**Product**
An autonomous cart with a powered roller conveyor on top. It carries bins and small pallets between fixed conveyors in a plant.

**Who and why**
- Factories that now move these loads by hand truck.
- Stations stand on either side of the aisle.

**Load and duty**
- Payload 600 kg, its centre up to 400 mm above the rollers.
- Carriers from 450 x 450 to 600 x 600 mm.
- On or off over either long side within 10 s.
- 1.5 m/s, and 3% ramps fully laden.
- 7 h on a charge, moving about 40% of the time.
- 48 V, drawing at most 1,900 W.

**Size and mass**
- At most 1,200 long, 800 wide and 1,050 mm high.
- Turns on the spot within a 1,300 mm circle.
- At most 300 kg empty, for the goods lift.

**Must fit**
- Station rollers: tops 453 mm above the floor.
- Station data link: optical, 340 mm up, at the middle of the cart's side.
- Charger: two sprung contacts, one 40 mm above the other, centred 170 mm up, met head-on.
- Stop within ±10 mm at a station.

**Environment**
- Indoors, dry concrete, with steps of up to 8 mm under any one wheel.
- People walk in the same aisles: ISO 3691-4 for driverless trucks, EN 619 for conveyors.

**Service**
- Battery changed without a hoist.
- A dead cart can be pushed clear.

**Business**
- 200 a year, a middle-priced product.
- Built by a sheet-metal and machining shop. There is no budget for press or injection tools, and no machine that brushes the edges of large sheets.

---

**1. What the loads come to**

I budget 220 kg for the empty cart and calculate with 850 kg laden. On a 3% ramp, at 0.3 m/s² and 2% rolling drag, the wheels must push 850 x (0.29 + 0.3 + 0.2) = 670 N. A stiff carrier may rest on three rollers: 600 x 9.81 / 3 = 1,960 N each. The other hard cases are an emergency stop with a tall load, and a crest that leaves the cart standing on its drive wheels.

**2. Rollers across the body**

Rollers that feed over the ends would need both ends clear, and the cart would have to turn at each station. I let the load cross the body's short way, so either side can dock. The ends are then free for two housings, which carry stop buttons and signal tower and cover the conveyor's motor. The stations share one height, so there is no lift. The guides' faces stand 708 mm apart, for carriers of 600.

**3. Grip without springs**

Two drive wheels at mid-length turn the cart on the spot, with a castor near each corner. Six rigidly mounted wheels could leave a drive wheel hanging over an 8 mm dip. Springs giving 1,130 N a wheel would push up with 2,260 N, about the empty cart's whole weight.

So each side gets a rocker, pivoted 210 mm ahead of the drive axle, with the drive wheel at one end and a front castor at the other. The drive wheels bear a fixed share of the weight. Driving forward, with the trailing castors counted, that is 415/625 x 145/355 = 27%, or 1,130 N a wheel laden. A 450 mm carrier against the rear guide lowers it to about 870 N. The 335 N pull then needs a friction of about 0.39. Slope and acceleration shift a tall load back, but the drive's own reaction on the rocker presses the wheels down by nearly as much.

The rocker is 15 mm S235 plate on a 20 mm pin of 42CrMo4, held on both sides. Its ±3° ends on rubber rings on an M12 rod. On a crest the rod takes at most 4,170 x 210/82 = 10.7 kN, or 127 MPa, where class 8.8 yields at 640.

**4. Driving and stopping**

| Axis | Needed | Available |
|---|---|---|
| Each wheel | 335 N x 0.1 m = 34 N m | 43 N m rated, 120 peak |
| Conveyor, 600 kg at 4% drag and 0.3 m/s² | 415 N x 0.025 m = 10.4 N m | 17 N m rated, 34 peak |

A 750 W servo drives each 200 mm wheel through a 20:1 hub gearbox: 143 rpm gives 1.5 m/s at 2,870 motor rpm. The gearbox bearings are rated for 8 kN radially, against 4.2 kN on a crest.

Each motor brake is sprung for 2 N m and gives 400 N at the floor. With 0.3 m/s² for rolling drag and gearbox friction, the pair stops the laden cart at 2 x 400 / 850 + 0.3, or about 1.2 m/s². With 600 kg on a 600 mm carrier against the front guide, its centre 400 mm up, the rear castors would lift at about 2.7 m/s². On a 450 mm carrier, whose centre lies 75 mm further forward, they would lift at about 1.9 m/s². Brakes of 4 N m, which stop the cart at up to about 2.2 m/s², would therefore be worse. On a 3% ramp the laden cart pulls with 250 N, which one brake holds alone.

Down such a ramp, which takes off 0.29 m/s², the brakes stop the cart from 1.5 m/s in about 1.2 m; 4 N m would take 0.6 m. With no drag or friction to help, 2 N m would take 1.7 m. The scanners' fields must cover that way and the run before the brakes bite, and the ramp that a scanner starts is set to 1 m/s². The cart docks at 0.1 m/s. After an edge is touched it then runs 0.1² / (2 x 1.2) = 4 mm under the brakes, and 10 mm more for each 0.1 s before they bite. Whether the 25 mm deep edge gives way that far is to be tested.

**5. Five rollers, one motor**

At 130 mm pitch a 450 mm bin has at least three rollers under it once it is aboard. Four rollers over the same length would sometimes leave two. The tubes are 50 x 2.5 mm. With 1,960 N spread over 450 mm of a 759 mm span, the stress is 262,000 / 4,220 = 62 MPa, against a yield of 235.

One 200 W gearmotor in the front housing drives the middle roller by chain, and four toothed belts link the rest. The belts' backs run 1.5 mm below the roller tops, so the load never touches them. Slots in the rails shift the rollers to tension the belts. An aluminium block inside each belt loop keeps fingers out of the nips.

There is no side gate. The gearmotor's brake holds the load through chain and belts: 34 N m / 0.025 m = 1,360 N, or 2.3 m/s² on 600 kg. Curves are limited to 1 m/s².

**6. A straight path for the load**

The rails stand over two 60 x 40 mm cross beams, these over four posts, and the posts on 8 mm shelves at the castors. Tubes under a 3 mm deck plate give depth with little mass. Webs and bulkheads tie the shelves to the 6 mm floor and the rocker pins. The floor is S355, because the stop rods pull on it; the rest of the welded frame is S235.

**7. Seeing and being stopped**

Two 270° safety scanners at opposite corners look out through an 80 mm high waist. A pressure-sensitive edge at each end reaches 524.5 mm from the middle. The end stop buttons are sunk so that they reach only 511, and the edge meets a wall first. A camera reads floor codes from 100 mm for the final approach.

**8. Power and cables**

The 48 V 40 Ah battery slides out to the right. Fuses lie under a hatch below the rollers. Leads rise through windows in the electronics tray, hang in slack loops at the rockers, and pass the deck in bushes and grommets. Loops in the housings let them be lifted before unplugging. There are no hoses.

**Making 200 a year**

- Frame, rails, panels and housings: laser-cut, bent or rolled, and welded where needed, with sawn tube for posts and beams. Slots and holes cost little, and no dies are needed.
- Edges that a hand meets: broken 0.4 mm with a chamfer mill.
- Pins, hubs and toothed rings: turned; the belt grooves are milled.
- Skirt top: vacuum-formed ABS, since its sloping corners would otherwise need welding and dressing.
- Wheel treads: polyurethane rubber, cast onto turned cast-iron rings.
- Bought: motors, gearboxes, brakes, castors, bearings, belts, chain, battery, sensors and controls.

**Assembly and service**

1. Weld and coat the frame; fit the stop rods, rockers, pins and castors.
2. Fit the floor electronics, both trays and the lower harness.
3. Fit the charging plate, panels, skirt top, waist and scanners.
4. Bolt on the deck with its outer band, then the rails.
5. Set in the rollers one by one with their belts, then the nip blocks.
6. Fit the gearmotor, chain, guard and guides; lower on the housings.
7. Slide in the battery and close the right side.

Wheels come off sideways behind the side panels.

**Check against the brief**

- Payload and load height: met by calculation. In an emergency stop with 600 kg against the front guide, the margin against lifting the rear castors is about 2.2 on a 600 mm carrier and 1.5 on a 450 mm one.
- Carriers: met; 708 mm between guides, three rollers under 450 mm.
- Handover in 10 s: open until the stop bars are drawn; 650 mm at 0.157 m/s takes 4.1 s and the ramps at 0.3 m/s² add 0.5 s, which leaves over 5 s for a stop bar to open and close.
- 1.5 m/s and 3% ramps: met on dry floors, with 34 of 43 N m, 2,870 of 3,000 rpm, and a friction of 0.39 where polyurethane on dry concrete gives about 0.5. A wet ramp is a weak spot.
- 7 h: to be tested. 1,920 Wh allows 274 W on average, of which controls take about 125 W. Rolling laden on the level for 40% of the time takes 133 W more. That leaves 16 W for starts, ramps and the conveyor, so the plant's routes must be worked out, and the pack enlarged if they need more.
- 48 V and 1,900 W: met by estimate. 670 N x 1.5 m/s at 75% efficiency is 1,340 W, and about 1,500 W with controls; the conveyor rests while driving.
- Size: met; 1,049 x 709 x 919 mm.
- Turning circle: met; 1,136 mm.
- Empty mass: met on the 220 kg budget. The pieces may add up to about 245 kg, still under 300; to be weighed.
- Station height, data link and charger: met; 453, 340 and 170 mm.
- ±10 mm stop: to be tested.
- 8 mm steps: missed at the rear. The rocker turns about 1.3° of its 3°, but a step under a rear castor can halve the load on one drive wheel, and take nearly all of it when a 450 mm carrier stands against the rear guide. The rear castors need a shared beam that rocks about the cart's middle.
- ISO 3691-4 and EN 619: missed on holding the load, which a broken chain leaves free to roll off sideways, and on seeing a person who lies on the floor. The scanners look out above 228 mm, over the 200 mm test body of ISO 3691-4, so they and the waist must come lower. The rest is to be tested.
- Battery: met by two people; 22 kg on two handles, 11 kg each. It is too low down for one.
- Dead cart: a button releases the brakes. With a flat battery, the stop rods' lower nuts lift the drive wheels, which means taking off the side panels; to be tested.
- Price: not costed; the parts have to be priced for 200 a year before release.

The gravest open point is the missing side gate: if the chain breaks, nothing but friction holds the load sideways. Each long side therefore needs a stop bar that holds the load and opens only toward the station where the cart is docked. Its drive, its lock and its place in the 48 mm between a centred 600 mm carrier and the cart's side have still to be worked out. It must bear at least 780 N, from curves at 1 m/s² and a 3% slope across the cart, and the knock of a load that has begun to roll.

I haven't put the stop bars, the lower scanners or the rear castors' beam into the model below, and I won't release the cart for building until it has them.

design.py (build123d, millimetres) builds the pieces and their assembly, and ends with product, the parts list, where each made piece names the folder of its shop programs. Its other words: bodies: what moves as one, the first standing still; joins: how the copies of a body hold; joints: a tree, each at 0 in the pose drawn; stops: copies that meet at the end of a range; couples: gears, screws, belts and cables; rolls: how it runs on the floor; cables: drawn only; order: each copy with the way it comes from, and how far; show: about six seconds of the product at work; along: threaded on before the wire is fixed; carries: the load of its use; yearly: how many are made in a year; spec: the ratings, loads, sizes and flows of such a product; drives: what moves each axis; tools: tool points with their payload. Part 1 of 4:

FILE: design.py
"""Autonomous roller conveyor transport robot, 600 kg. The charging plate is at the front, -x; the left side is -y."""
import math
from collections import namedtuple

from build123d import *


# ---- Body: every corner of skirt and band turns about (CORNER_X, CORNER_Y)
CORNER_X, CORNER_Y, CORNER_R = 390, 240, 108
END_X, SIDE_Y = CORNER_X + CORNER_R, CORNER_Y + CORNER_R
FLOOR_Z, SKIRT_Z, SHOULDER_Z, BAND_Z, DECK_Z, HOOD_Z = 30, 210, 228, 308, 378, 760
SKIN_T, BAND_T, HOOD_TOP_T = 1.5, 2, 3  # panels, liner and housings; band; housings' caps
EDGE_BREAK = 0.4  # on the cut edges that a hand meets
CLEAR = {3: 3.4, 4: 4.5, 5: 5.5, 6: 6.6, 8: 9, 10: 11}  # clearance holes, ISO 273
COVER_HOLE = 6.5  # M5, wide enough for the scatter of a welded frame
WELD_NUTS = {5: (9, 4.2), 8: (14, 6.6)}  # DIN 928: across flats, height
PITCH = {3: 0.5, 4: 0.7, 5: 0.8, 6: 1, 8: 1.25, 10: 1.5, 12: 1.75}

# ---- Base frame
FLOOR_T, WALL_T, SHELF_T, BULKHEAD_T, WEB_T = 6, 3, 8, 4, 6
FLOOR_TOP = FLOOR_Z + FLOOR_T
INNER_X, INNER_Y = END_X - WALL_T, SIDE_Y - WALL_T
BAY_X, TONGUE_Y = 290, 145
WELL_X, WELL_Y = 102, 210  # floor and sills stand open, so that a wheel comes off sideways
WEB_Y, WEB_Z, NOTCH_X, NOTCH_Z = 200, 212, 54, 42
WEB_NOSE, DOOR_X, DOOR_Z = 320, 106, 177  # a web laps onto both shelves, and the battery slides out under it
RIB_Y, RIB_T, RIB_X, RIB_ENDS = 136, 4, 420, (36, 20)
SHELF_Z = 128
SHELF_TOP = SHELF_Z + SHELF_T
SHELF_WINDOW = (322, 445, 112)
CORNER_FLAT, SILL_Z, END_SILL_Z = 70, 86, 66
POST, POST_WALL, POST_Y, VENT_D, POST_VENT_Z = 40, 3, 150, 5, 30
TOP_BAR, TOP_BAR_T = (40, 410), 12
TIE_T, TIE_R, TIE_LENGTH, TIE_LEG, TIE_FLANGE = 4, 4, 560, 44, 52
TIE_BOLTS, TIE_BOLT_Z = (-250, -165, -80, 80, 165, 250), 196

# ---- Skirts
PANEL_X, END_PANEL_Y, STRIP_T = 350, 200, 2
PANEL_SCREW_IN, LOW_SCREW_Z, HIGH_SCREW_Z = 15, 48, 195
RETURN_W, RETURN_GAP, RELIEF = 20, 4, (2, 1.5)  # the flange that stiffens a panel's top edge
SILL_SCREWS = [(-213, 74), (-112, LOW_SCREW_Z), (112, LOW_SCREW_Z), (213, 74)]
STRIP_SCREWS = [(-PANEL_X + PANEL_SCREW_IN, LOW_SCREW_Z), *SILL_SCREWS, (PANEL_X - PANEL_SCREW_IN, LOW_SCREW_Z)]
PANEL_SCREWS = [(s * (PANEL_X - PANEL_SCREW_IN), HIGH_SCREW_Z) for s in (-1, 1)]
END_SCREWS = [(s * (END_PANEL_Y - PANEL_SCREW_IN), HIGH_SCREW_Z) for s in (-1, 1)]
BUMPER_SCREWS = (-END_PANEL_Y + PANEL_SCREW_IN, -60, 60, END_PANEL_Y - PANEL_SCREW_IN)
BUMPER, CARRIER_T, CARRIER_W = (405, 30, 25), 4, (16, 20)
LEAD_BUSH, LEAD_FLANGE, LEAD_HOLE = 8, (10.5, 3), 9
GUARD_T = 2
TOP_T, TOP_SLOPE_T, TOP_R, TOP_BLEND, TOP_OPENING = 3, 2.85, 110, 10, (824, 444, 20)  # the slope thins in forming
TOP_SCREWS, TOP_SCREW_Y, TOP_GAP = (-250, 0, 250), 241, 0.3
WAIST_X, WAIST_Y, WAIST_Z, WAIST_CUT, WAIST_R = 415, 260, 313, 40, 3
LINER_FLANGE = (600, 30)

# ---- Charging plate, main switch and service socket
CHARGER_WINDOW, CHARGER_Z, CHARGER_SCREW_Y, CHARGER_SINK = (184, 70), 170, 71, (11, 9.5)
CHARGER, CHARGER_X = (190, 78, 18.5), 479  # the insulator laps the window from behind
POLE, POLE_R, POLE_PLAY, POLE_OFFSET, POLE_SCREW_Y, POLE_THREAD = (170, 22, 12), 5, 0.4, 20, 35, 9
POLE_SCREWS = [(i * POLE_SCREW_Y, j * POLE_OFFSET) for i in (-1, 1) for j in (-1, 1)]
LUG_SCREWS, TERMINAL, TERMINAL_HOLE = POLE_SCREWS[::3], (10, 6.7), 10.2  # a copper sleeve leads from pole to lug
INSET_T, INSET_TOP, INSET_WINDOW, LUG_BARREL = 5, 208, (56, 200), (12, 18)
SWITCH_Z, SWITCH_HOLE, SWITCH_SCREW_Y, SWITCH_BODY = 172, 34, 28, (70, 50, 45)
SOCKET_Y, SOCKET_D, SOCKET_L, SOCKET_CAP = 85, 30, 32, (38, 11)  # the brake release button stands opposite

# ---- Scanners and antennas
SCANNER_OUT, SCANNER_Z, SCANNER_FOOT, SCANNER_BACK, SCANNER_HEAD = 60, 224, (58, 4), 45, (56, 78)  # low enough to come out through the waist
SCANNER_RIM, SCANNER_GAP = 98, 2
SCANNER_SCREWS, SCANNER_LEAD = [(-12, -44), (-12, 44)], 38
BRACKET, BRACKET_T, BRACKET_HOLES = (114, 32, 22), 4, [(-70, 0), (70, 0)]  # span, width, foot
ANTENNA_IN, ANTENNA_Y, ANTENNA, ANTENNA_FACE = 55, 170, (50, 22), (60, 2)  # sunk in the housings' caps

# ---- Castors: twin wheels 100 x 25 in polyurethane, bolt holes 60 x 80
CASTOR_X, CASTOR_Y, CASTOR_D, CASTOR_W, CASTOR_TRAIL = 385, 238, 100, 25, 30
CASTOR_PLATE, CASTOR_HOLES = (85, 100, 5), (60, 80)
CASTOR_RACE, CASTOR_BLADE, CASTOR_AXLE, CASTOR_TRACK = 56, 12, 12, 39

# ---- Drive unit; the sizes along the axle run out from the middle of the robot
WHEEL_D, WHEEL_W, TRACK = 200, 60, 580
AXLE_Z, WHEEL_IN = WHEEL_D / 2, (TRACK - WHEEL_W) / 2
RING_D, HUB_D, WHEEL_PCD, WHEEL_BOLTS, WHEEL_SINK = 170, 130, 150, 8, (11, 7)
ROCKER_Y, ROCKER_T, ROCKER_R, SEAT_LEAD = 216, 15, 70, 0.5
GEAR_SPIGOT, GEAR_FLANGE, GEAR_PCD, GEAR_BOLTS, GEAR_RATIO = 106, (136, 14), 121, 8, 20
HUB_FLANGE, HUB_BEARING, HUB_BEARINGS_AT, HUB_ROOM = (166, 13), (80, 100, 10), (256, 292), 307
MOTOR_Y, MOTOR, MOTOR_L, MOTOR_SPIGOT, MOTOR_PCD, MOTOR_SHAFT = 212, 80, 105, 70, 90, (19, 35)  # 80 mm servo flange
MOTOR_FLANGE_T, MOTOR_BORE, MOTOR_PLUG = 8, 44, 75
BRAKE_D, BRAKE_L, BRAKE_PCD, BRAKE_BORE, BRAKE_STACK = 87, 42, 72, 14, (6, 6, 5)  # flange, disc, armature
ENCODER_D, ENCODER_L, ENCODER_BORE, ENCODER_PCD, ENCODER_PLUGS = 44, 22, 8, 54, (-8, 8)
BRAKE_Y = MOTOR_Y - MOTOR_L
ENCODER_Y = BRAKE_Y - BRAKE_L

# ---- Bogies: each rocker carries a drive wheel and a front castor, so that the drive wheels bear about a third of the weight, laden or empty
PIVOT_X, PIN_D, PIN_PLAY, ROCK = -210, 20, 0.04, 3
ARM_BELLY, ARM_BACK = [(PIVOT_X - 20, -38), (-275, 12), (-310, 12)], [(-300, 64), (PIVOT_X, 44)]  # from the axle
ARM_ROOT, ARM_TIP, ARM_R = 48, 16, 32
CASTOR_PAD, ARM_PLAY = (86, 100, SHELF_T), 6
CHEEK_Y, CHEEK_T, CHEEK_R, CHEEK_TOE = 284, 8, 28, (-106, 76)  # the toe stiffens the floor beside the jack foot
BOSS_D, BUSH_D, BUSH_L, BUSH_FLANGE, BOSS_PLAY = 40, 23, 16.5, (30, 1.5), 0.4
BOSS_Y = WEB_Y + WEB_T + BUSH_FLANGE[1] + BOSS_PLAY
BOSS_L = CHEEK_Y - BUSH_FLANGE[1] - BOSS_PLAY - BOSS_Y
CLIP_T, CLIP_GROOVE, CLIP_SLOT = 1.2, 19, 1.3  # DIN 471, 20 x 1.2
PIN_END, CLIP_PLAY = 4, 0.5
PIN_L, CLIP_LAND = CHEEK_Y + CHEEK_T - WEB_Y + 2 * PIN_END, PIN_END - CLIP_SLOT - CLIP_PLAY
JACK_X, JACK_Y, LUG_Z, LUG_W, LUG_T, LUG_HOLE = -128, 258, 123, 44, 15, 19
FOOT_D, FOOT_H, FOOT_SPIGOT, FOOT_THREAD, ROD_D, ROD_L = 40, 49, 16, 20, 12, 110
JACK_NUT, LOCK_NUT = (18, 12, 26), (18, 10.8)  # DIN 6923 and ISO 4032: across flats, height, flange
BUMP_D, BUMP_BORE, BUMP_T, BUMP_WASHER, ROD_HOLE = 36, 11.5, 6, (37, 3), 13  # the ring grips the rod; its washer is ISO 7093
BUMP_ZS = [AXLE_Z + (face - AXLE_Z + s * (JACK_X - PIVOT_X) * math.sin(math.radians(ROCK))) / math.cos(math.radians(ROCK))
           for face, s in ((LUG_Z, -1), (LUG_Z + LUG_T, 1))]  # at each end of its travel the lug has sunk into a ring as far as the rod

# ---- Battery and electronics
PILLAR_L, PILLAR_AF, PILLAR_STUD, PILLAR_THREAD, PILLAR_Y = 170, 10, 6, 14, 186
TRAY_Z = FLOOR_TOP + PILLAR_L
BATTERY_X, BATTERY_END, BATTERY, HANDLE = 197, 202, (174, 450, 136), (100, 40, 12, 80)  # a handle's width, reach, bar and height
BATTERY_Y = BATTERY_END - BATTERY[1] / 2
BATTERY_PLUG, BATTERY_LEADS = (70, 26, 60, 72), (18, 34, 50)  # the plug's place, width, length and top; its leads, from the pack's end
BOX_T, BOX_H, BOX_PLAY, BOX_MOUTH = 2, 50, 1, 335
STRAP_SCREWS, STRAP_Z, STRAP, STRAP_T, PAD = (95, 303), 158, (232, 24), 4, (110, 14, 6)  # the foam is squeezed by a third
TRAY_X, POWER_TRAY_X, TRAY_Y, TRAY_T, PILLAR_IN = (-286, 73), (82, 316), 197, 5, 11
TRAY_TOP = TRAY_Z + TRAY_T
TRAY_WINDOWS, TRAY_WINDOW_Y = [(-255, -105), (-85, 55)], 28
READER, READER_LENS, READER_SCREWS, READER_Z, READER_WINDOW = (50, 44, 26), (28, 4), [(-19, -16), (19, 16)], 100, (104, 90)  # it reads at 100
READER_BRACKET, READER_BRACKET_T, READER_FEET = (116, 56, 22), 3, [(-71, 0), (71, 0)]  # span, width, foot
BOARD, BOARD_AT, BOARD_PLUG_H = (140, 100, 1.6), (-198, 115), 7
BOARD_HOLE, BOARD_HOLES = 3.2, [(x, y) for x in (-65, 0, 65) for y in (-45, 45)]
BOARD_PLUGS = {"supply": (-52, -40), "poles": (-20, -40), "link": (20, -40), "tower": (46, -40),
               "eye 4": (-53, 40), "eye 3": (-40, 40), "eye 2": (-27, 40), "eye 1": (-14, 40), "right link": (15, 40), "left link": (33, 40)}
EAR, EAR_T, PLUG_H, FUSE_LID = 12, 3, 10, (170, 34, 14)
Unit = namedtuple("Unit", "length width height screw columns rows plug fins")  # a boxed unit with its plugs on top
WHEEL_DRIVER = Unit(140, 90, 45, 5, 7, 1, 14, True)
CHOPPER = Unit(110, 60, 40, 5, 1, 1, 12, True)
BRAKE_RELAY = Unit(72, 44, 40, 5, 4, 1, 10, False)
COMPUTER = Unit(150, 105, 55, 4, 8, 1, 12, True)
ROUTER = Unit(90, 66, 28, 4, 4, 1, 10, False)
DISTRIBUTOR = Unit(110, 60, 34, 4, 5, 2, 10, False)
SAFETY_UNIT = Unit(165, 86, 45, 4, 11, 2, 11, False)
CONVEYOR_DRIVER = Unit(126, 54, 34, 4, 7, 1, 12, True)
FUSE_BLOCK = Unit(190, 110, 34, 4, 7, 2, 12, False)
CONTACTOR = Unit(80, 44, 56, 4, 4, 1, 12, False)
PRECHARGE = Unit(50, 28, 16, 4, 2, 1, 6, False)
SENSE_FUSE = Unit(48, 22, 26, 4, 2, 1, 8, False)
CONVERTER = Unit(100, 60, 34, 4, 2, 1, 10, True)
WHEEL_DRIVERS_AT = [Pos(-175, s * 135, FLOOR_TOP) for s in (-1, 1)]
CHOPPER_AT, BRAKE_RELAY_AT = [Pos(x, 0, FLOOR_TOP) * Rot(0, 0, 90) for x in (-240, -125)]
COMPUTER_AT, ROUTER_AT, DISTRIBUTOR_AT = Pos(-30, -115, TRAY_TOP), Pos(-200, -152, TRAY_TOP), Pos(-200, -72, TRAY_TOP)
SAFETY_UNIT_AT, CONVEYOR_DRIVER_AT = Pos(-26, 136, TRAY_TOP), Pos(-26, 61, TRAY_TOP)
FUSE_BLOCK_AT = Pos(199, 65, TRAY_TOP)  # fuses and breakers lie under the gaps between the rollers
CONTACTORS_AT = [Pos(255, -35, TRAY_TOP), Pos(143, -35, TRAY_TOP), Pos(262, -145, TRAY_TOP)]
PRECHARGE_AT, CONVERTER_AT, SENSE_FUSE_AT = Pos(199, -88, TRAY_TOP), Pos(146, -145, TRAY_TOP), Pos(276, -88, TRAY_TOP)

# ---- Deck and band
DECK_T, DECK_GAP, SEAM_X, SEAM = 3, 1, 358, 0.6
BEAM_H, CROSS_W, CROSS_WALL, CROSS_X, LONG_W, LONG_WALL, LONG_Y, TUBE_R = 60, 40, 3, 390, 30, 2.5, 270, 4
BEAM_Z, WAY_Z = DECK_Z - DECK_T - BEAM_H, DECK_Z - DECK_T - BEAM_H / 2
DECK_BOLT_X, DECK_BOLT_Y, DECK_ACCESS, RAIL_ACCESS = 7, 190, 18, 20  # behind the middle of each cross beam, clear of the rear rail
DOWEL_Y, DOWEL, DOWEL_HOLE = 115, (8, 20), 8.5
CROSS_Y, OUTRIGGER_L = 332, 78  # tube stands under every stile
HATCH, HATCH_COVER, HATCH_T = (600, 400, 20), (628, 452, 10), 2
HATCH_SCREWS = [(x, s * 213) for x in (-240, 0, 240) for s in (-1, 1)]  # between the rollers
WAY_Y, WAY_D, LINK_WAY, RISER_X, GROMMET = 70, 25, 16, 445, (30, 24, 35, 2)  # cable ways
SERVICE_X, SERVICE_YS, LINK_WINDOW = (416, 478), [(-182, -96), (-48, 48), (96, 182)], (30, 295, 340)  # to the band's buttons, cameras and links
BUSH_BARB, BUSH_SLOT = (0.4, 3), (2, 14)
PAN_OPENING, BAND_POST_D, BAND_POST_THREAD, BAND_POST_AT = (826, 440, 15), 12, 10, [(220, 330), (480, 80)]
BUTTON_Y, BUTTON_Z, BUTTON_HOLE, CAMERA_NOTCH = 133, 340, 22.3, (72, 52, 331)
STOP_SINK, STOP_HOLE, STOP_BRACKET = 15, 44, (56, 44)  # sunk, so that the safety edge meets a wall first
CAMERA, CAMERA_GLASS, CAMERA_SCREW_Y, CAMERA_X = (25, 90, 20), (84, 12), 22.5, 481
LINK_D, LINK_HEAD, LINK_L = 12, 16, 30

# ---- Roller bed
ROLLERS, ROLLER_PITCH, ROLLER_Z, ROLLER_D, ROLLER_WALL = 5, 130, 428, 50, 2.5
ROLLER_YS = [(k - (ROLLERS - 1) / 2) * ROLLER_PITCH for k in range(ROLLERS)]
FRONT_RAIL_X, REAR_RAIL_X = -403, 384  # inner faces
RAIL_T, RAIL_R, RAIL_Y, RAIL_FOOT, RAIL_STEP, RAIL_Z = 4, 4, 295, 70, (255, 470), 504
RAIL_BOLT_IN, RAIL_BOLTS, RAIL_EYE = (52, 34), (-195, -65, 65, 195), (18, 456)
TUBE_X, AXLE_D, AXLE_L, AXLE_THREAD = (-372, 264), 15, REAR_RAIL_X - FRONT_RAIL_X, 14
AXLE_SLOT, WASHER = (3, 8.4), (16, 1.6)  # a roller is shifted along its slots to tension its belt
HUB_PLUG, HUB_COLLAR, JOURNAL, HUB_BORE, HUB_END_GAPS, PRESS = 25, 4, 36, 22, (5, 14), 0.05
TUBE_SEAT, PLUG_PRESS = 45.5, 0.03  # the tube's ends are bored for the hubs
AXLE_FLATS, AXLE_CLIP = (13, 10), (14.3, 1.1, 1)  # across, length; DIN 471, 15 x 1: groove, its width, ring
BEARING, BEARING_PRESS, BEARING_RELIEF, SLEEVE_D, SLEEVE_BORE, SLEEVE_PLAY = (15, 32, 9), 0.015, (28, 2), 20, 15.2, 0.5  # 6002
BELT_PITCH, BELT_TEETH, BELT_W, BELT_BACK, BELT_TOOTH = 5, 28, 15, 1.2, (3, 0.56)  # HTD 400-5M-15; its back stays 1.5 under the load
BELT_R = BELT_TEETH * BELT_PITCH / (2 * math.pi)
PULLEY_L, PULLEY_FACE, PULLEY_D = 45, 14.5, 43.4
GROOVE_R, GROOVE_DEPTH, GROOVE_FLANK, GROOVE_TIP = 1.62, 2.2, 6, 0.48  # HTD 5M, ISO 13050
STEP_D, STEP_L = 39, 2.5  # a step before the teeth widens the belt's channel
PULLEY_XS = [TUBE_X[1] + HUB_COLLAR + STEP_L + k * PULLEY_L for k in range(2)]
BELT_XS = [x + (PULLEY_FACE - STEP_L) / 2 for x in PULLEY_XS]
NIP_H, NIP_GAP, NIP_TIP, NIP_SCREWS = 34, 3, 1, [(0, -9), (0, 9)]  # a block inside each belt closes its nips to under the 5 of EN 619
NIP_YS, NIP_STAYS = [y + ROLLER_PITCH / 2 for y in ROLLER_YS[:-1]], [REAR_RAIL_X - x - BELT_W / 2 for x in BELT_XS]
GUIDE, GUIDE_Z, GUIDE_LEAD, GUIDE_SCREWS, GUIDE_THREAD = (630, 34, 22), 489, 8, (-225, -110, 110, 225), 14
EYE_Y, EYE_WINDOW, EYE_SCREW_Z, EYE_THREAD, EYE_BACK = 280, (30, 14), 12, 8, 14
FRONT_GUIDE_X, SPACER_D = -368, 16

# ---- Conveyor drive
# Key, chain and toothed belts tie every roller to the gearmotor's brake. The gearing's 34 N m hold 600 kg against 2.3 m/s2 sideways; curves are driven at 1 m/s2 at most.
CHAIN_PITCH, CHAIN_ROLLER, CHAIN_PLATE, CHAIN_INSIDE, CHAIN_LINKS = 12.7, 8.51, 11.8, 7.75, 40  # 08B-1, ISO 606
CHAIN_PLATES_W, CHAIN_W, CHAIN_PIN, CHAIN_CLIP = 14.5, 17, 4.45, 3.9
SPROCKET_TEETH, SPROCKET_T, SPROCKET_D, SPROCKET_HUB, SPROCKET_ENDS = 15, 7.2, 66, 46, (-6, 14)
MOTOR_SPROCKET_ENDS = (-15, 7)
SPROCKET_R = CHAIN_PITCH / 2 / math.sin(math.pi / SPROCKET_TEETH)
CHAIN_SPAN, CHAIN_X = (CHAIN_LINKS - SPROCKET_TEETH) * CHAIN_PITCH / 2, -390
GEARMOTOR_Z = ROLLER_Z + CHAIN_SPAN
GEARCASE, GEARCASE_HOLES, WORM_OFFSET, OUTPUT_D, OUTPUT_L = (80, 100, 60), (54, 44), 30, 14, 34
CONVEYOR_MOTOR, CONVEYOR_PLUGS = (60, 150), (135, 170)
MOUNT_T, MOUNT_W, MOUNT_Z, MOUNT_BOLT_Y, MOUNT_SLOT, MOUNT_HOLE = 5, 170, (446, 625), 65, 10, 24
MOUNT_X = FRONT_RAIL_X - RAIL_T - MOUNT_T
CHAIN_GUARD_X, CHAIN_GUARD_Y, CHAIN_GUARD_Z, CHAIN_GUARD_T, CHAIN_GUARD_FORK = -373, 45, (388, 644), 2, 54  # the housing's beam closes its top
CHAIN_GUARD_FOOT, CHAIN_GUARD_SCREWS = (22, 446), [(y, z) for y in (-59, 59) for z in (402, 436)]

# ---- End housings
HOOD_R, HOOD_GAP, HOOD_FOOT = 100, 4, (127, 24)
HOOD_Y = CORNER_Y + HOOD_R
FRONT_HOOD_X, FRONT_DEPTH, REAR_HOOD_X, REAR_DEPTH = -370, 116, 388, 104
HOOD_CUT, HOOD_TONGUE = (299, 508), (60, 386)
STILE, STILE_WALL, STILE_R, STILE_Z, STILE_SCREWS = 25, 2.5, 3, 690, (420, 640)
FRONT_STILE_Y, REAR_STILE_Y = 316, 200
HANG_HOLES = [(s * 307, GUIDE_Z) for s in (-1, 1)]  # behind the guide; they hold the rear wall for chamfering and coating
STOP_IN, STOP_Y = 33, 296
TOWER_IN, TOWER_Y, TOWER, TOWER_STEM, TOWER_THREAD = 52, 278, (50, 136), (18, 23), 14

# ---- Stop buttons, push buttons and standoffs, as their makers give them
EMERGENCY_STOP_D = 22  # threaded body in the hole
EMERGENCY_STOP_COLLAR = 29.5  # collar diameter
EMERGENCY_STOP_COLLAR_H = 9  # collar height
EMERGENCY_STOP_HEAD = 40  # mushroom head diameter
EMERGENCY_STOP_HEAD_H = 13  # head height
EMERGENCY_STOP_RISE = 28  # head's top above the panel, without a key
EMERGENCY_STOP_TRAVEL = 5  # travel to the latch
EMERGENCY_STOP_KEY_D = 0  # lock barrel in the head, 0 for twist release
EMERGENCY_STOP_PANEL = 2  # panel thickness that it is drawn for
EMERGENCY_STOP_MAX_PANEL = 5  # thickest panel
EMERGENCY_STOP_NUT = 29  # fixing ring diameter
EMERGENCY_STOP_NUT_H = 6  # fixing ring height
EMERGENCY_STOP_SPIGOT = (16, 12, 4)  # the body's end, which keys into the contacts' coupling
EMERGENCY_STOP_DEEP = 47  # depth behind the panel's front, without solder tabs
EMERGENCY_STOP_BLOCK_W = 10  # width of one contact block
EMERGENCY_STOP_BLOCK_L = 38  # length of the contact blocks
EMERGENCY_STOP_BLOCKS = 2  # contact blocks side by side
EMERGENCY_STOP_SCREW = 5.5  # head of a terminal screw, turned from behind (0: solder tabs)
EMERGENCY_STOP_TERM_W = 0  # solder tab's width (0: screw terminals)
EMERGENCY_STOP_TERM_T = 0  # solder tab's thickness
EMERGENCY_STOP_TERM_L = 0  # solder tab's length
PANEL_PUSH_BUTTON_BARREL = 22  # barrel thread, major diameter
PANEL_PUSH_BUTTON_HEAD = 25  # head diameter
PANEL_PUSH_BUTTON_HEAD_H = 2.2  # head height
PANEL_PUSH_BUTTON_BUTTON = 17  # button diameter
PANEL_PUSH_BUTTON_RAISE = 0.3  # how far the button stands above the head
PANEL_PUSH_BUTTON_TRAVEL = 3  # button travel
PANEL_PUSH_BUTTON_THREAD_L = 16  # threaded length behind the panel's front
PANEL_PUSH_BUTTON_DEPTH = 30  # depth behind the panel's front, without the tabs
PANEL_PUSH_BUTTON_TABS = [[-5.5, 0], [0, 0], [5.5, 0], [0, -5.5], [0, 5.5]]  # tabs' places, x and y
PANEL_PUSH_BUTTON_TAB_L = 7  # tab length
PANEL_PUSH_BUTTON_NUT = 25  # nut across flats
PANEL_PUSH_BUTTON_PANEL = 2  # panel thickness for which the nut is drawn
PANEL_PUSH_BUTTON_RING = [19.4]  # diameter of the light ring, on lit sizes
HEXAGON_STANDOFF_MALE_M = 3  # both threads, major diameter
HEXAGON_STANDOFF_MALE_PITCH = 0.5  # thread pitch
HEXAGON_STANDOFF_MALE_L = 10  # length of the hexagon, the height that it gives
HEXAGON_STANDOFF_MALE_STUD = 6  # stud length
HEXAGON_STANDOFF_MALE_AF = 5.5  # width across flats
HEXAGON_STANDOFF_MALE_DEPTH = 6  # female thread depth

UP, DOWN = (Align.CENTER, Align.CENTER, Align.MIN), (Align.CENTER, Align.CENTER, Align.MAX)


# ---- Features that many pieces share
def on(point, normal, x_dir=None):
    """A place at point whose z looks along normal."""
    return Plane(point, x_dir or ((0, 1, 0) if normal[0] else (1, 0, 0)), normal).location


def grid(dx, dy, x=0, y=0):
    return [(x + i * dx / 2, y + j * dy / 2) for i in (-1, 1) for j in (-1, 1)]


def ring_of(d, count, start=0):
    return [(d / 2 * math.cos(a), d / 2 * math.sin(a)) for a in (math.radians(start + 360 * k / count) for k in range(count))]


def holes(d, points):
    with Locations(*points):
        Circle(d / 2, mode=Mode.SUBTRACT)


def field(x0, x1, y0, y1, r=0, mode=Mode.ADD):
    with Locations(((x0 + x1) / 2, (y0 + y1) / 2)):
        RectangleRounded(abs(x1 - x0), abs(y1 - y0), r, mode=mode) if r else Rectangle(abs(x1 - x0), abs(y1 - y0), mode=mode)


def window(x0, x1, y0, y1, r=0):
    field(x0, x1, y0, y1, r, Mode.SUBTRACT)


def plan(r, mode=Mode.ADD):
    """The body's outline with corners of radius r."""
    RectangleRounded(2 * (CORNER_X + r), 2 * (CORNER_Y + r), r, mode=mode)


def barrel(d, z0, z1, points=((0, 0),), mode=Mode.ADD):
    with Locations(*[(x, y, (z0 + z1) / 2) for x, y in points]):
        Cylinder(d / 2, abs(z1 - z0), mode=mode)


def bore(d, z0, z1, points=((0, 0),)):
    barrel(d, z0, z1, points, Mode.SUBTRACT)


def block(x0, x1, y0, y1, z0, z1, mode=Mode.ADD):
    with Locations(((x0 + x1) / 2, (y0 + y1) / 2, (z0 + z1) / 2)):
        Box(abs(x1 - x0), abs(y1 - y0), abs(z1 - z0), mode=mode)


def cross_holes(d, depth, places):
    """Holes that go in from each place, against its z."""
    with Locations(*places):
        Cylinder(d / 2, depth, align=DOWN, mode=Mode.SUBTRACT)


def half_section(points):
    with BuildSketch(Plane.XZ) as section:
        Polygon(*points, align=None)
    return section.sketch


def hexagon(af, z):
    with BuildSketch(Plane.XY.offset(z)) as section:
        RegularPolygon(af / 2, 6, major_radius=False)
    return section.sketch


def corners_at(sketch, *points):
    return [sketch.vertices().sort_by_distance((*p, 0))[0] for p in points]


def angle_section(plane, foot, leg, t, r):
    """A bent angle with its heel at the origin, the foot along x and the leg along y."""
    with BuildSketch(plane) as section:
        Polygon((0, 0), (foot, 0), (foot, t), (t, t), (t, leg), (0, leg), align=None)
        fillet(corners_at(section, (0, 0)), r + t)
        fillet(corners_at(section, (t, t)), r)
    return section.sketch


def hat_section(span, foot, height, t):
    """A bridge along x that stands on z = 0, with a foot turned outward at each end."""
    x = span / 2
    with BuildSketch(Plane.XZ) as section:
        half = [(x - t, 0), (x + foot, 0), (x + foot, t), (x, t), (x, height)]
        Polygon((x - t, height - t), *half, *[(-a, b) for a, b in half[::-1]], (t - x, height - t), align=None)
        for r, corners in ((2 * t, [(x - t, 0), (x, height)]), (t, [(x, t), (x - t, height - t)])):
            fillet(corners_at(section, *[(s * a, b) for a, b in corners for s in (-1, 1)]), r)
    return section.sketch


def tube_section(plane, w, h, wall, r):
    with BuildSketch(plane) as section:
        RectangleRounded(w, h, r)
        RectangleRounded(w - 2 * wall, h - 2 * wall, r - wall, mode=Mode.SUBTRACT)
    return section.sketch


def unit_screws(unit):
    x = unit.length + EAR
    return grid(x, unit.width - 2 * EAR) if unit.width > 80 else [(-x / 2, 0), (x / 2, 0)]


def unit_plugs(unit):
    return [((k - (unit.columns - 1) / 2) * unit.length / unit.columns, (j - (unit.rows - 1) / 2) * unit.width / 2) for j in range(unit.rows) for k in range(unit.columns)]


def spots(places, points):
    """Where points of a placed part lie in plan."""
    return [tuple((place * Pos(x, y)).position)[:2] for place in places for x, y in points]


# ---- Places
HALVES = [Rot(0, 0, 0), Rot(0, 0, 180)]  # front and rear, or left and right
QUARTERS = [Pos(i * CORNER_X, j * CORNER_Y) * Rot(0, 0, a) for i, j, a in ((-1, -1, 180), (1, 1, 0), (1, -1, 270), (-1, 1, 90))]
AXLES = [half * on((0, 0, AXLE_Z), (0, -1, 0)) for half in HALVES]  # z runs out along the axle, y is up
PIVOTS = [on((PIVOT_X, 0, AXLE_Z), (0, s, 0)) for s in (-1, 1)]  # z runs out along the pin
JACKS = [Pos(JACK_X, s * JACK_Y) for s in (-1, 1)]
BUMPS = [at * on((0, 0, z), (0, 0, s)) for at in JACKS for z, s in zip(BUMP_ZS, (-1, 1))]  # z looks away from the lug
JACK_NUTS = [at * Pos(0, 0, BUMP_T + BUMP_WASHER[1]) for at in BUMPS]  # the flanges face the lug
CASTORS = [Pos(i * CASTOR_X, j * CASTOR_Y, SHELF_Z) for i in (-1, 1) for j in (-1, 1)]
SCANNERS = [quarter * Rot(0, 0, 45) * Pos(SCANNER_OUT, 0, 0) for quarter in QUARTERS[:2]]  # x looks outward
BRACKETS = [scanner * Pos(SCANNER_SCREWS[0][0], 0, SHELF_TOP) * Rot(0, 0, 90) for scanner in SCANNERS]
PILLARS = [(x, s * PILLAR_Y) for x0, x1 in (TRAY_X, POWER_TRAY_X) for x in (x0 + PILLAR_IN, x1 - PILLAR_IN) for s in (-1, 1)]  # the last two stand on the rear shelf
FLOOR_UNITS = [*((WHEEL_DRIVER, at) for at in WHEEL_DRIVERS_AT), (CHOPPER, CHOPPER_AT), (BRAKE_RELAY, BRAKE_RELAY_AT)]
TRAY_UNITS = [(COMPUTER, COMPUTER_AT), (ROUTER, ROUTER_AT), (DISTRIBUTOR, DISTRIBUTOR_AT), (SAFETY_UNIT, SAFETY_UNIT_AT), (CONVEYOR_DRIVER, CONVEYOR_DRIVER_AT)]
POWER_UNITS = [(FUSE_BLOCK, FUSE_BLOCK_AT), *((CONTACTOR, at) for at in CONTACTORS_AT), (PRECHARGE, PRECHARGE_AT), (CONVERTER, CONVERTER_AT), (SENSE_FUSE, SENSE_FUSE_AT)]
FLOOR_UNIT_SCREWS = [p for unit, at in FLOOR_UNITS for p in spots([at], unit_screws(unit))] + READER_FEET
TRAY_UNIT_SCREWS, POWER_UNIT_SCREWS = [[p for unit, at in units for p in spots([at], unit_screws(unit))] for units in (TRAY_UNITS, POWER_UNITS)]
STANDOFFS = spots([Pos(*BOARD_AT)], BOARD_HOLES)
RAIL_NUTS = [(x, y) for x in (FRONT_RAIL_X + RAIL_BOLT_IN[0], REAR_RAIL_X - RAIL_BOLT_IN[1]) for y in RAIL_BOLTS]
DECK_BOLTS = grid(2 * CROSS_X, 2 * DECK_BOLT_Y, DECK_BOLT_X)
RISERS = grid(2 * RISER_X, 2 * WAY_Y)
BAND_POSTS = [p for x, y in BAND_POST_AT for p in grid(2 * x, 2 * y)]
CORNER_SCREWS = [place for z in (LOW_SCREW_Z, HIGH_SCREW_Z) for place in (
    on((CORNER_R, PANEL_SCREW_IN - CORNER_FLAT, z), (1, 0, 0)), on((PANEL_SCREW_IN - CORNER_FLAT, CORNER_R, z), (0, 1, 0)))]


# ---- Base frame: S235, MIG welded in a fixture
def make_floor():
    with BuildPart() as floor:
        with BuildSketch():
            Rectangle(2 * (BAY_X + BULKHEAD_T), 2 * INNER_Y)
            Rectangle(2 * INNER_X, 2 * TONGUE_Y)
            for s in (-1, 1):
                window(-WELL_X, WELL_X, s * WELL_Y, s * (SIDE_Y + 10), 8)
                window(-NOTCH_X, NOTCH_X, s * (WEB_Y + WEB_T), s * SIDE_Y, 3)  # the heads of the gearbox screws swing past
            window(BATTERY_X - 65, BATTERY_X + 65, -135, 135, 15)  # the battery box closes it
            RectangleRounded(*READER_WINDOW, 15, mode=Mode.SUBTRACT)
            holes(FOOT_SPIGOT + 0.3, spots(JACKS, [(0, 0)]))
            holes(6, PILLARS[:6])
            holes(5, FLOOR_UNIT_SCREWS)
        extrude(amount=FLOOR_T)
    return floor.part


def make_web():
    with BuildPart() as web:
        with BuildSketch() as outline:
            field(-BAY_X, BAY_X, FLOOR_TOP, WEB_Z)
            field(-WEB_NOSE, WEB_NOSE, SHELF_TOP, WEB_Z)
            chamfer(outline.vertices().group_by(Axis.Y)[-1], 20)
            window(-NOTCH_X, NOTCH_X, NOTCH_Z, WEB_Z + 20, 10)  # the motor drops in here
            window(DOOR_X, BAY_X, 0, DOOR_Z, 6)
            holes(PIN_D, [(PIVOT_X, AXLE_Z)])
            holes(8, [(x, TIE_BOLT_Z) for x in TIE_BOLTS])
            holes(6, [(x, STRAP_Z) for x in STRAP_SCREWS])
        extrude(amount=WEB_T)
    return web.part


def make_bulkhead():
    with BuildPart() as bulkhead:
        with BuildSketch():
            field(-INNER_Y, INNER_Y, FLOOR_TOP, SHELF_Z)
            window(-110, 110, FLOOR_TOP + 20, SHELF_Z - 20, 15)
            for s in (-1, 1):  # for the rockers' arms
                window(s * (ROCKER_Y - ARM_PLAY), s * (ROCKER_Y + ROCKER_T + ARM_PLAY), AXLE_Z, SHELF_Z + 20, 10)
        extrude(amount=BULKHEAD_T)
    return bulkhead.part


def shelf_outline():
    """Lies toward -x; the rear shelf is turned round."""
    plan(CORNER_R - WALL_T)
    window(-BAY_X, END_X, -SIDE_Y, SIDE_Y)
    window(-SHELF_WINDOW[1], -SHELF_WINDOW[0], -SHELF_WINDOW[2], SHELF_WINDOW[2], 15)
    holes(5, spots(BRACKETS[:1], BRACKET_HOLES))


def make_shelf():
    with BuildPart() as shelf:
        with BuildSketch():
            shelf_outline()
            holes(8, spots(CASTORS[:2], grid(*CASTOR_HOLES)))
            holes(6, spots(HALVES[1:], PILLARS[6:]))
        extrude(amount=SHELF_T)
    return shelf.part


def make_nose_shelf():
    arm = (ROCKER_Y - ARM_PLAY, ROCKER_Y + ROCKER_T + ARM_PLAY)
    with BuildPart() as shelf:
        with BuildSketch() as outline:
            shelf_outline()
            window(-END_X - 10, -CHARGER_X, -CHARGER[0] / 2 - 14, CHARGER[0] / 2 + 14, 5)
            with Locations(*spots(CASTORS[:2], [(0, 0)])):  # the rockers swing through it
                RectangleRounded(CASTOR_PAD[0] + 2 * ARM_PLAY, CASTOR_PAD[1] + 2 * ARM_PLAY, 10, mode=Mode.SUBTRACT)
            for s in (-1, 1):
                window(-CASTOR_X, 0, s * arm[0], s * arm[1])
            fillet(corners_at(outline, *[(CASTOR_PAD[0] / 2 + ARM_PLAY - CASTOR_X, s * y) for y in arm for s in (-1, 1)]), 6)
        extrude(amount=SHELF_T)
    return shelf.part


def make_nose_rib():
    """Carries a front post back to the bulkhead."""
    root, (foot, tip) = -BAY_X - BULKHEAD_T, RIB_ENDS
    with BuildPart() as rib:
        with BuildSketch():
            Polygon((root, FLOOR_TOP), (root, SHELF_Z), (-RIB_X, SHELF_Z), (-RIB_X, SHELF_Z - tip), (root - foot, FLOOR_TOP), align=None)
        extrude(amount=RIB_T)
    return rib.part


def make_corner_plate():
    with BuildPart() as corner:
        with BuildSketch(Plane.XY.offset(FLOOR_Z)):
            field(-3 * CORNER_R, CORNER_R, -3 * CORNER_R, CORNER_R, CORNER_R)
            window(-3 * CORNER_R, CORNER_R - WALL_T, -3 * CORNER_R, CORNER_R - WALL_T, CORNER_R - WALL_T)
            field(-CORNER_FLAT, 2 * CORNER_R, -CORNER_FLAT, 2 * CORNER_R, mode=Mode.INTERSECT)
        extrude(amount=SKIRT_Z - FLOOR_Z)
        cross_holes(CLEAR[5], WALL_T, CORNER_SCREWS)
    return corner.part


def make_side_sill():
    with BuildPart() as sill:
        with BuildSketch():
            field(WELL_X, CORNER_X - CORNER_FLAT, FLOOR_Z, SILL_Z)
            holes(CLEAR[5], SILL_SCREWS[2:])
        extrude(amount=WALL_T)
    return sill.part


def make_end_sill():
    with BuildPart() as sill:
        with BuildSketch():
            field(CORNER_FLAT - CORNER_Y, CORNER_Y - CORNER_FLAT, FLOOR_Z, END_SILL_Z)
            holes(CLEAR[5], [(y, LOW_SCREW_Z) for y in BUMPER_SCREWS[1:3]])
            holes(LEAD_HOLE, [(0, LOW_SCREW_Z)])
        extrude(amount=WALL_T)
    return sill.part


def make_cheek():
    (toe_x, toe_z), back = CHEEK_TOE, PIVOT_X + CHEEK_R
    with BuildPart() as cheek:
        with BuildSketch() as outline:
            Polygon((-BAY_X, FLOOR_TOP), (toe_x, FLOOR_TOP), CHEEK_TOE, (back, toe_z), (back, SHELF_TOP), (-BAY_X, SHELF_TOP), align=None)
            fillet(corners_at(outline, (back, toe_z), (back, SHELF_TOP)), 20)
            holes(PIN_D, [(PIVOT_X, AXLE_Z)])
        extrude(amount=CHEEK_T)
    return cheek.part


def make_post():
    with BuildPart() as post:
        extrude(tube_section(Plane.XY, POST, POST, POST_WALL, TUBE_R), BEAM_Z - TOP_BAR_T - SHELF_TOP)
        cross_holes(VENT_D, POST_WALL, [on((0, POST / 2, POST_VENT_Z), (0, 1, 0))])
    return post.part


def make_top_bar():
    with BuildPart() as bar:
        with BuildSketch():
            RectangleRounded(*TOP_BAR, 5)
            holes(10, [(DECK_BOLT_X, s * DECK_BOLT_Y) for s in (-1, 1)])
            holes(DOWEL[0], [(0, DOWEL_Y)])
        extrude(amount=TOP_BAR_T)
    return bar.part


def make_inset_plate():
    with BuildPart() as plate:
        with BuildSketch():
            field(-CHARGER[0] / 2, CHARGER[0] / 2, SHELF_TOP - CHARGER_Z, INSET_TOP - CHARGER_Z)
            window(-INSET_WINDOW[0], INSET_WINDOW[0], SHELF_Z - CHARGER_Z, INSET_WINDOW[1] - CHARGER_Z, 5)
            holes(5, [(s * CHARGER_SCREW_Y, 0) for s in (-1, 1)])
        extrude(amount=INSET_T)
    return plate.part


def make_web_tie():
    """Closes the web's notch and carries the skirt top; the flange lies on z = 0 and the leg stands along z."""
    with BuildPart() as tie:
        extrude(angle_section(Plane.YZ, TIE_FLANGE, TIE_LEG, TIE_T, TIE_R), TIE_LENGTH / 2, both=True)
        bore(4, 0, TIE_T, [(x, TOP_SCREW_Y - WEB_Y - WEB_T) for x in TOP_SCREWS])
        cross_holes(CLEAR[8], TIE_T, [on((x, TIE_T, SHOULDER_Z - TOP_T - TIE_BOLT_Z), (0, 1, 0)) for x in TIE_BOLTS])
    return tie.part


# ---- Bogies
def make_rocker():
    """The gearbox sits at the origin, the castor's pad in the step under the tip."""
    tip, step, under, over = -CASTOR_X - CASTOR_PAD[0] / 2, -CASTOR_X + CASTOR_PAD[0] / 2, SHELF_Z - AXLE_Z, SHELF_TOP - AXLE_Z
    with BuildPart() as rocker:
        with BuildSketch() as outline:
            Polygon((0, -ARM_ROOT), (0, ARM_ROOT), *ARM_BACK[::-1], (tip, over + ARM_TIP), (tip, over), (step, over), (step, under), *ARM_BELLY[::-1], align=None)
            fillet(corners_at(outline, *ARM_BACK, *ARM_BELLY), ARM_R)
            Circle(ROCKER_R)
            holes(GEAR_SPIGOT, [(0, 0)])
            holes(BOSS_D + 0.3, [(PIVOT_X, 0)])
            holes(CLEAR[6], ring_of(GEAR_PCD, GEAR_BOLTS, 180 / GEAR_BOLTS))
        extrude(amount=ROCKER_T)
        chamfer([edge for edge in rocker.edges().filter_by(GeomType.CIRCLE) if abs(edge.radius - GEAR_SPIGOT / 2) < 0.01], SEAT_LEAD)  # on both faces, for either hand
    return rocker.part


def make_castor_pad():
    with BuildPart() as pad:
        with BuildSketch():
            RectangleRounded(*CASTOR_PAD[:2], 8)
            holes(8, grid(*CASTOR_HOLES))
        extrude(amount=CASTOR_PAD[2])
    return pad.part


def make_rocker_boss():
    r, b = BOSS_D / 2, BUSH_D / 2
    with BuildPart() as boss:
        revolve(half_section([(b + 1, 0), (r - 1, 0), (r, 1), (r, BOSS_L - 1), (r - 1, BOSS_L), (b + 1, BOSS_L), (b, BOSS_L - 1), (b, 1)]), Axis.Z)
    return boss.part


def make_jack_lug():
    reach = JACK_Y - ROCKER_Y - ROCKER_T
    with BuildPart() as lug:
        with BuildSketch() as outline:
            field(-LUG_W / 2, LUG_W / 2, -reach, LUG_W / 2)
            fillet(outline.vertices().group_by(Axis.Y)[-1], 15)
            holes(LUG_HOLE, [(0, 0)])
        extrude(amount=LUG_T)
    return lug.part


def make_pivot_pin():
    r = (PIN_D - PIN_PLAY) / 2
    with BuildPart() as pin:
        revolve(half_section([(0, 0), (r - 1, 0), (r, 1), (r, PIN_L - 1), (r - 1, PIN_L), (0, PIN_L)]), Axis.Z)
        for z in (CLIP_LAND, PIN_L - CLIP_LAND - CLIP_SLOT):
            revolve(half_section([(CLIP_GROOVE / 2, z), (r, z), (r, z + CLIP_SLOT), (CLIP_GROOVE / 2, z + CLIP_SLOT)]), Axis.Z, mode=Mode.SUBTRACT)
    return pin.part


def make_jack_foot():
    r, s = FOOT_D / 2, FOOT_SPIGOT / 2
    with BuildPart() as foot:
        revolve(half_section([(0, 1 - FLOOR_T), (s - 0.5, 1 - FLOOR_T), (s, 1.5 - FLOOR_T), (s, 0), (r, 0), (r, FOOT_H - 0.5), (r - 0.5, FOOT_H), (0, FOOT_H)]), Axis.Z)
        bore(ROD_D, FOOT_H - FOOT_THREAD, FOOT_H)
    return foot.part


def make_jack_nut():
    """One behind each bump ring. Screwed up, the lower lifts the drive wheel off the floor, and a dead robot rolls on its castors."""
    af, height, flange = JACK_NUT
    with BuildPart() as nut:
        extrude(hexagon(af, 0), height)
        revolve(half_section([(0, 0), (flange / 2, 0), (flange / 2, 1.8), (af / 2 - 1, 3.5), (0, 3.5)]), Axis.Z)
        bore(ROD_D, 0, height)
    return nut.part


def make_bump_ring():
    """Sheet of 90 Shore A; one cushions the lug at each end of its travel."""
    with BuildPart() as ring:
        barrel(BUMP_D, 0, BUMP_T)
        bore(BUMP_BORE, 0, BUMP_T)
    return ring.part


def make_pivot_bush():
    with BuildPart() as bush:
        barrel(BUSH_FLANGE[0], 0, BUSH_FLANGE[1])
        barrel(BUSH_D, BUSH_FLANGE[1] - BUSH_L, 0)
        chamfer(bush.edges().sort_by(Axis.Z)[0], 0.3)
        bore(PIN_D, -BUSH_L, BUSH_L)
    return bush.part


def make_circlip(groove, t):
    inner = groove / 2
    with BuildPart() as clip:
        with BuildSketch():
            with Locations((0, 0.5)):
                Circle(inner + 2.1)
            field(-5.8, 5.8, -inner - 3.2, -inner / 2, 1)
            Circle(inner, mode=Mode.SUBTRACT)
            window(-1.8, 1.8, -2 * inner, 0)
            holes(2, [(-3.8, -inner - 1.2), (3.8, -inner - 1.2)])
        extrude(amount=t)
    return clip.part


# ---- Drive unit
def make_wheel_ring():
    r, b = RING_D / 2, HUB_D / 2
    with BuildPart() as ring:
        revolve(half_section([(b + 1, 0), (r, 0), (r, WHEEL_W), (b + 1, WHEEL_W), (b, WHEEL_W - 1), (b, 1)]), Axis.Z)
        bore(CLEAR[6], 0, WHEEL_W, ring_of(WHEEL_PCD, WHEEL_BOLTS))
        bore(WHEEL_SINK[0], WHEEL_W - WHEEL_SINK[1], WHEEL_W, ring_of(WHEEL_PCD, WHEEL_BOLTS))
    return ring.part


def make_tread():
    with BuildPart() as tread:
        barrel(WHEEL_D, 0, WHEEL_W)
        fillet(tread.edges().filter_by(GeomType.CIRCLE), 5)
        bore(RING_D, 0, WHEEL_W)
    return tread.part


def make_gearbox_housing():
    flange = ROCKER_Y + ROCKER_T
    with BuildPart() as housing:
        barrel(GEAR_SPIGOT - 0.06, MOTOR_Y, flange)
        chamfer(housing.edges().sort_by(Axis.Z)[0], 1)
        barrel(GEAR_FLANGE[0], flange, flange + GEAR_FLANGE[1])
        barrel(HUB_BEARING[0], flange, HUB_ROOM - 2)
        bore(MOTOR_SPIGOT + 0.04, MOTOR_Y, MOTOR_Y + 4)
        bore(40, MOTOR_Y, WHEEL_IN)
        bore(21, WHEEL_IN, HUB_ROOM)
        bore(6, MOTOR_Y, MOTOR_Y + 15, ring_of(MOTOR_PCD, 4, 45))
        bore(6, flange, flange + GEAR_FLANGE[1], ring_of(GEAR_PCD, GEAR_BOLTS, 180 / GEAR_BOLTS))
    return housing.part


def make_gearbox_hub():
    back, face = WHEEL_IN - HUB_FLANGE[1], WHEEL_IN + WHEEL_W - 2
    with BuildPart() as hub:
        barrel(HUB_D - 0.06, back, face)
        chamfer(hub.edges().sort_by(Axis.Z)[-1], 1)
        barrel(HUB_FLANGE[0], back, WHEEL_IN)
        bore(HUB_BEARING[1], back, HUB_ROOM)
        bore(6, back, WHEEL_IN, ring_of(WHEEL_PCD, WHEEL_BOLTS))
        bore(7, face - 2, face, ring_of(64, 8, 22.5))  # sunk heads of the cover's screws
    return hub.part

def make_gearbox_input():
    with BuildPart() as sun:
        barrel(36, MOTOR_Y + 6, MOTOR_Y + MOTOR_SHAFT[1] + 6)
        barrel(20, MOTOR_Y + 6, HUB_ROOM - 1)
        bore(MOTOR_SHAFT[0], MOTOR_Y, MOTOR_Y + MOTOR_SHAFT[1] + 1)
        block(-3, 3, 0, MOTOR_SHAFT[0] / 2 + 2.8, MOTOR_Y, MOTOR_Y + MOTOR_SHAFT[1] + 1, Mode.SUBTRACT)  # keyway 6, DIN 6885
    return sun.part


def make_gearbox_bearing():
    with BuildPart() as bearing:
        barrel(HUB_BEARING[1] - 0.06, 0, HUB_BEARING[2])
        bore(HUB_BEARING[0], 0, HUB_BEARING[2])
        chamfer(bearing.edges().filter_by(GeomType.CIRCLE), 0.6)
    return bearing.part


def make_gearbox_seal():
    a, b = HUB_BEARING[0] / 2 - 0.3, HUB_BEARING[1] / 2 + 0.3  # its lips press on both
    with BuildPart() as seal:
        revolve(half_section([(a, 0), (b, 0), (b, 7), (b - 2, 7), (b - 2, 2), (a + 2, 2), (a + 2, 7), (a, 7)]), Axis.Z)
    return seal.part


def make_drive_motor():
    screws = ring_of(MOTOR_PCD, 4, 45)
    with BuildPart() as motor:
        block(-MOTOR / 2, MOTOR / 2, -MOTOR / 2, MOTOR / 2, -MOTOR_L, 0)
        chamfer(motor.edges().filter_by(Axis.Z), 3)
        for x, y in screws:  # the corners are fluted for the screws
            block(x * 0.78, x * 2, y * 0.78, y * 2, -MOTOR_L, -MOTOR_FLANGE_T, Mode.SUBTRACT)
        barrel(MOTOR_SPIGOT, 0, 3)
        bore(CLEAR[6], -MOTOR_FLANGE_T, 0, screws)
        bore(MOTOR_BORE, 16 - MOTOR_L, -16)
        bore(MOTOR_SHAFT[0] + 1.1, -MOTOR_L, 3)
        bore(4, -MOTOR_L, 12 - MOTOR_L, ring_of(BRAKE_PCD, 3, 270))
        with Locations(on((0, MOTOR / 2, -MOTOR_PLUG), (0, 1, 0))):
            Cylinder(10, PLUG_H, align=UP)
    return motor.part


def make_drive_rotor():
    d, length = MOTOR_SHAFT
    with BuildPart() as rotor:
        barrel(MOTOR_BORE - 1, 16.1 - MOTOR_L, -16.1)
        barrel(d + 1, -MOTOR_L - BRAKE_STACK[0] - 0.15, 3)
        barrel(d, 3, length)
        block(-2.98, 2.98, 0, d / 2 + 2.5, 8, length - 2)  # key
        barrel(BRAKE_BORE, -MOTOR_L - 30, -MOTOR_L)
        barrel(ENCODER_BORE, -MOTOR_L - BRAKE_L - ENCODER_L + 6, -MOTOR_L)
        block(-2.48, 2.48, 0, BRAKE_BORE / 2 + 2, -MOTOR_L - 23, -MOTOR_L - 7)  # key
    return rotor.part


def make_brake_body():
    flange, disc, armature = BRAKE_STACK
    screws = ring_of(BRAKE_PCD, 3, 270)
    with BuildPart() as body:
        barrel(BRAKE_D, -BRAKE_L, -flange - disc - armature - 0.2)
        chamfer(body.edges().sort_by(Axis.Z)[0], 1)
        barrel(BRAKE_D, -flange, 0)
        barrel(8, -BRAKE_L, 0, screws)
        bore(25, -BRAKE_L, 0)
        bore(CLEAR[4], -BRAKE_L, 0, screws)
        bore(3, -BRAKE_L, 8 - BRAKE_L, ring_of(ENCODER_PCD, 2))
        with Locations(on((0, BRAKE_D / 2 - 1, 12 - BRAKE_L), (0, 1, 0))):
            Cylinder(5, 7, align=UP)
    return body.part


def make_brake_armature():
    flange, disc, armature = BRAKE_STACK
    with BuildPart() as plate:
        with BuildSketch(Plane.XY.offset(-flange - disc)):
            Circle(BRAKE_D / 2 - 0.5)
            holes(25, [(0, 0)])
            holes(8.4, ring_of(BRAKE_PCD, 3, 270))
        extrude(amount=-armature)
    return plate.part


def make_brake_disc():
    flange, disc, _ = BRAKE_STACK
    with BuildPart() as rotor:
        barrel(BRAKE_PCD - 10, 0.15 - flange - disc, -flange - 0.15)  # released
        barrel(24, -flange - 18, -flange - 0.15)
        bore(BRAKE_BORE, -BRAKE_L, 0)
        block(-2.5, 2.5, 0, BRAKE_BORE / 2 + 2.3, -BRAKE_L, 0, Mode.SUBTRACT)  # keyway 5, DIN 6885
    return rotor.part


def make_encoder():
    with BuildPart() as encoder:
        barrel(ENCODER_D, -ENCODER_L, 0)
        fillet(encoder.edges().sort_by(Axis.Z)[0], 2)
        with BuildSketch():
            SlotOverall(ENCODER_PCD + 10, 10)
            holes(CLEAR[3], ring_of(ENCODER_PCD, 2))
        extrude(amount=-2)
        bore(14.1, 4 - ENCODER_L, 0)
        with Locations(*[on((x, ENCODER_D / 2 - 6, -ENCODER_L / 2), (0, 1, 0)) for x in ENCODER_PLUGS]):
            Cylinder(5, 14, align=UP)
        bore(34, -11, -7)
    return encoder.part


def make_encoder_disc():
    with BuildPart() as disc:
        barrel(14, 6 - ENCODER_L, -1)
        barrel(32, -10, -8)
        bore(ENCODER_BORE, -ENCODER_L, 0)
    return disc.part


# ---- Castor; the plate's top lies on z = 0 and the wheels trail to -x
CASTOR_AXLE_AT = (-CASTOR_TRAIL, 0, CASTOR_D / 2 - SHELF_Z)
CASTOR_WHEELS = [Pos(0, s * CASTOR_TRACK / 2, 0) * on(CASTOR_AXLE_AT, (0, 1, 0)) for s in (-1, 1)]


def make_castor_plate():
    with BuildPart() as plate:
        with BuildSketch():
            RectangleRounded(*CASTOR_PLATE[:2], 8)
            holes(CLEAR[8], grid(*CASTOR_HOLES))
        extrude(amount=-CASTOR_PLATE[2])
        barrel(CASTOR_RACE, -12, 0)  # upper ball race
        barrel(16, -21, 0)  # king pin
        barrel(24, -23, -19.1)
    return plate.part


def make_castor_fork():
    crown, hub = -26, CASTOR_W / 2 - 5
    with BuildPart() as fork:
        with BuildSketch(Plane.XZ):
            field(4 - CASTOR_RACE / 2, CASTOR_RACE / 2 - 4, crown - 4, crown)
            with Locations(CASTOR_AXLE_AT[::2]):
                Circle(15)
            make_hull()
        extrude(amount=CASTOR_BLADE / 2, both=True)
        barrel(CASTOR_RACE, crown, -12)  # lower ball race
        bore(16.1, -20, 0)
        bore(24.2, -23.1, -19)
        with Locations(on(CASTOR_AXLE_AT, (0, 1, 0))):
            Cylinder(10, CASTOR_TRACK - 2 * hub - 0.4)
            Cylinder(CASTOR_AXLE / 2, CASTOR_TRACK + 2 * hub + 1)
        for s in (-1, 1):  # the axle's nuts lie within the wheels
            with BuildSketch(Plane(on((-CASTOR_TRAIL, s * (CASTOR_TRACK / 2 + hub + 0.2), CASTOR_AXLE_AT[2]), (0, s, 0)))):
                RegularPolygon(9, 6, major_radius=False)
            extrude(amount=4.5)
    return fork.part


def make_castor_wheel():
    with BuildPart() as wheel:
        barrel(CASTOR_D, -CASTOR_W / 2, CASTOR_W / 2)
        fillet(wheel.edges().filter_by(GeomType.CIRCLE), 5)
        for s in (-1, 1):
            bore(72, s * (CASTOR_W / 2 - 6), s * CASTOR_W)
        barrel(34, 5 - CASTOR_W / 2, CASTOR_W / 2 - 5)
        bore(CASTOR_AXLE + 0.1, -CASTOR_W, CASTOR_W)
    return wheel.part


# ---- Battery and electronics
def make_battery_box():
    """A channel in which the battery slides, from an end wall out to the right side panel."""
    x, end, gap = BATTERY[0] / 2 + BOX_PLAY + BOX_T, BATTERY_END - BATTERY[1] - BOX_T, 2 * BOX_T + 2
    with BuildPart() as box:
        extrude(angle_section(Plane.XZ.shift_origin((-x, 0, 0)).offset(-end - gap), x, BOX_H, BOX_T, BOX_T), end + gap - BOX_MOUTH)
        mirror(about=Plane.YZ)
        extrude(angle_section(Plane.YZ.shift_origin((0, end, 0)), 2 * gap, BOX_H, BOX_T, BOX_T), x - gap, both=True)
    return box.part


def make_battery():
    (length, width, height), (span, reach, bar, level), (x, wide, long, top) = BATTERY, HANDLE, BATTERY_PLUG
    with BuildPart() as battery:
        block(-length / 2, length / 2, -width / 2, width / 2, 0, height)
        fillet(battery.edges(), 5)
        with BuildSketch(Plane.XY.offset(level)):  # a handle at each end
            RectangleRounded(span, width + 2 * reach + bar, 1.5 * bar)
            RectangleRounded(span - 2 * bar, width + 2 * reach - bar, bar / 2, mode=Mode.SUBTRACT)
        extrude(amount=bar / 2, both=True)
        block(x - wide / 2, x + wide / 2, width / 2 - 5, width / 2 + long, top - 40, top)  # quick-release plug
    return battery.part


def make_battery_strap():
    with BuildPart() as strap:
        with BuildSketch():
            RectangleRounded(*STRAP, 8)
            holes(CLEAR[6], ring_of(STRAP_SCREWS[1] - STRAP_SCREWS[0], 2))
        extrude(amount=STRAP_T)
    return strap.part


def make_strap_pad():
    with BuildPart() as pad:
        with BuildSketch():
            RectangleRounded(*PAD[:2], 3)
        extrude(amount=PAD[2])
    return pad.part


def make_pillar(length):
    with BuildPart() as pillar:
        extrude(hexagon(PILLAR_AF, 0), length)
        barrel(6, -PILLAR_STUD, 0)
        bore(6, length - PILLAR_THREAD, length)
    return pillar.part
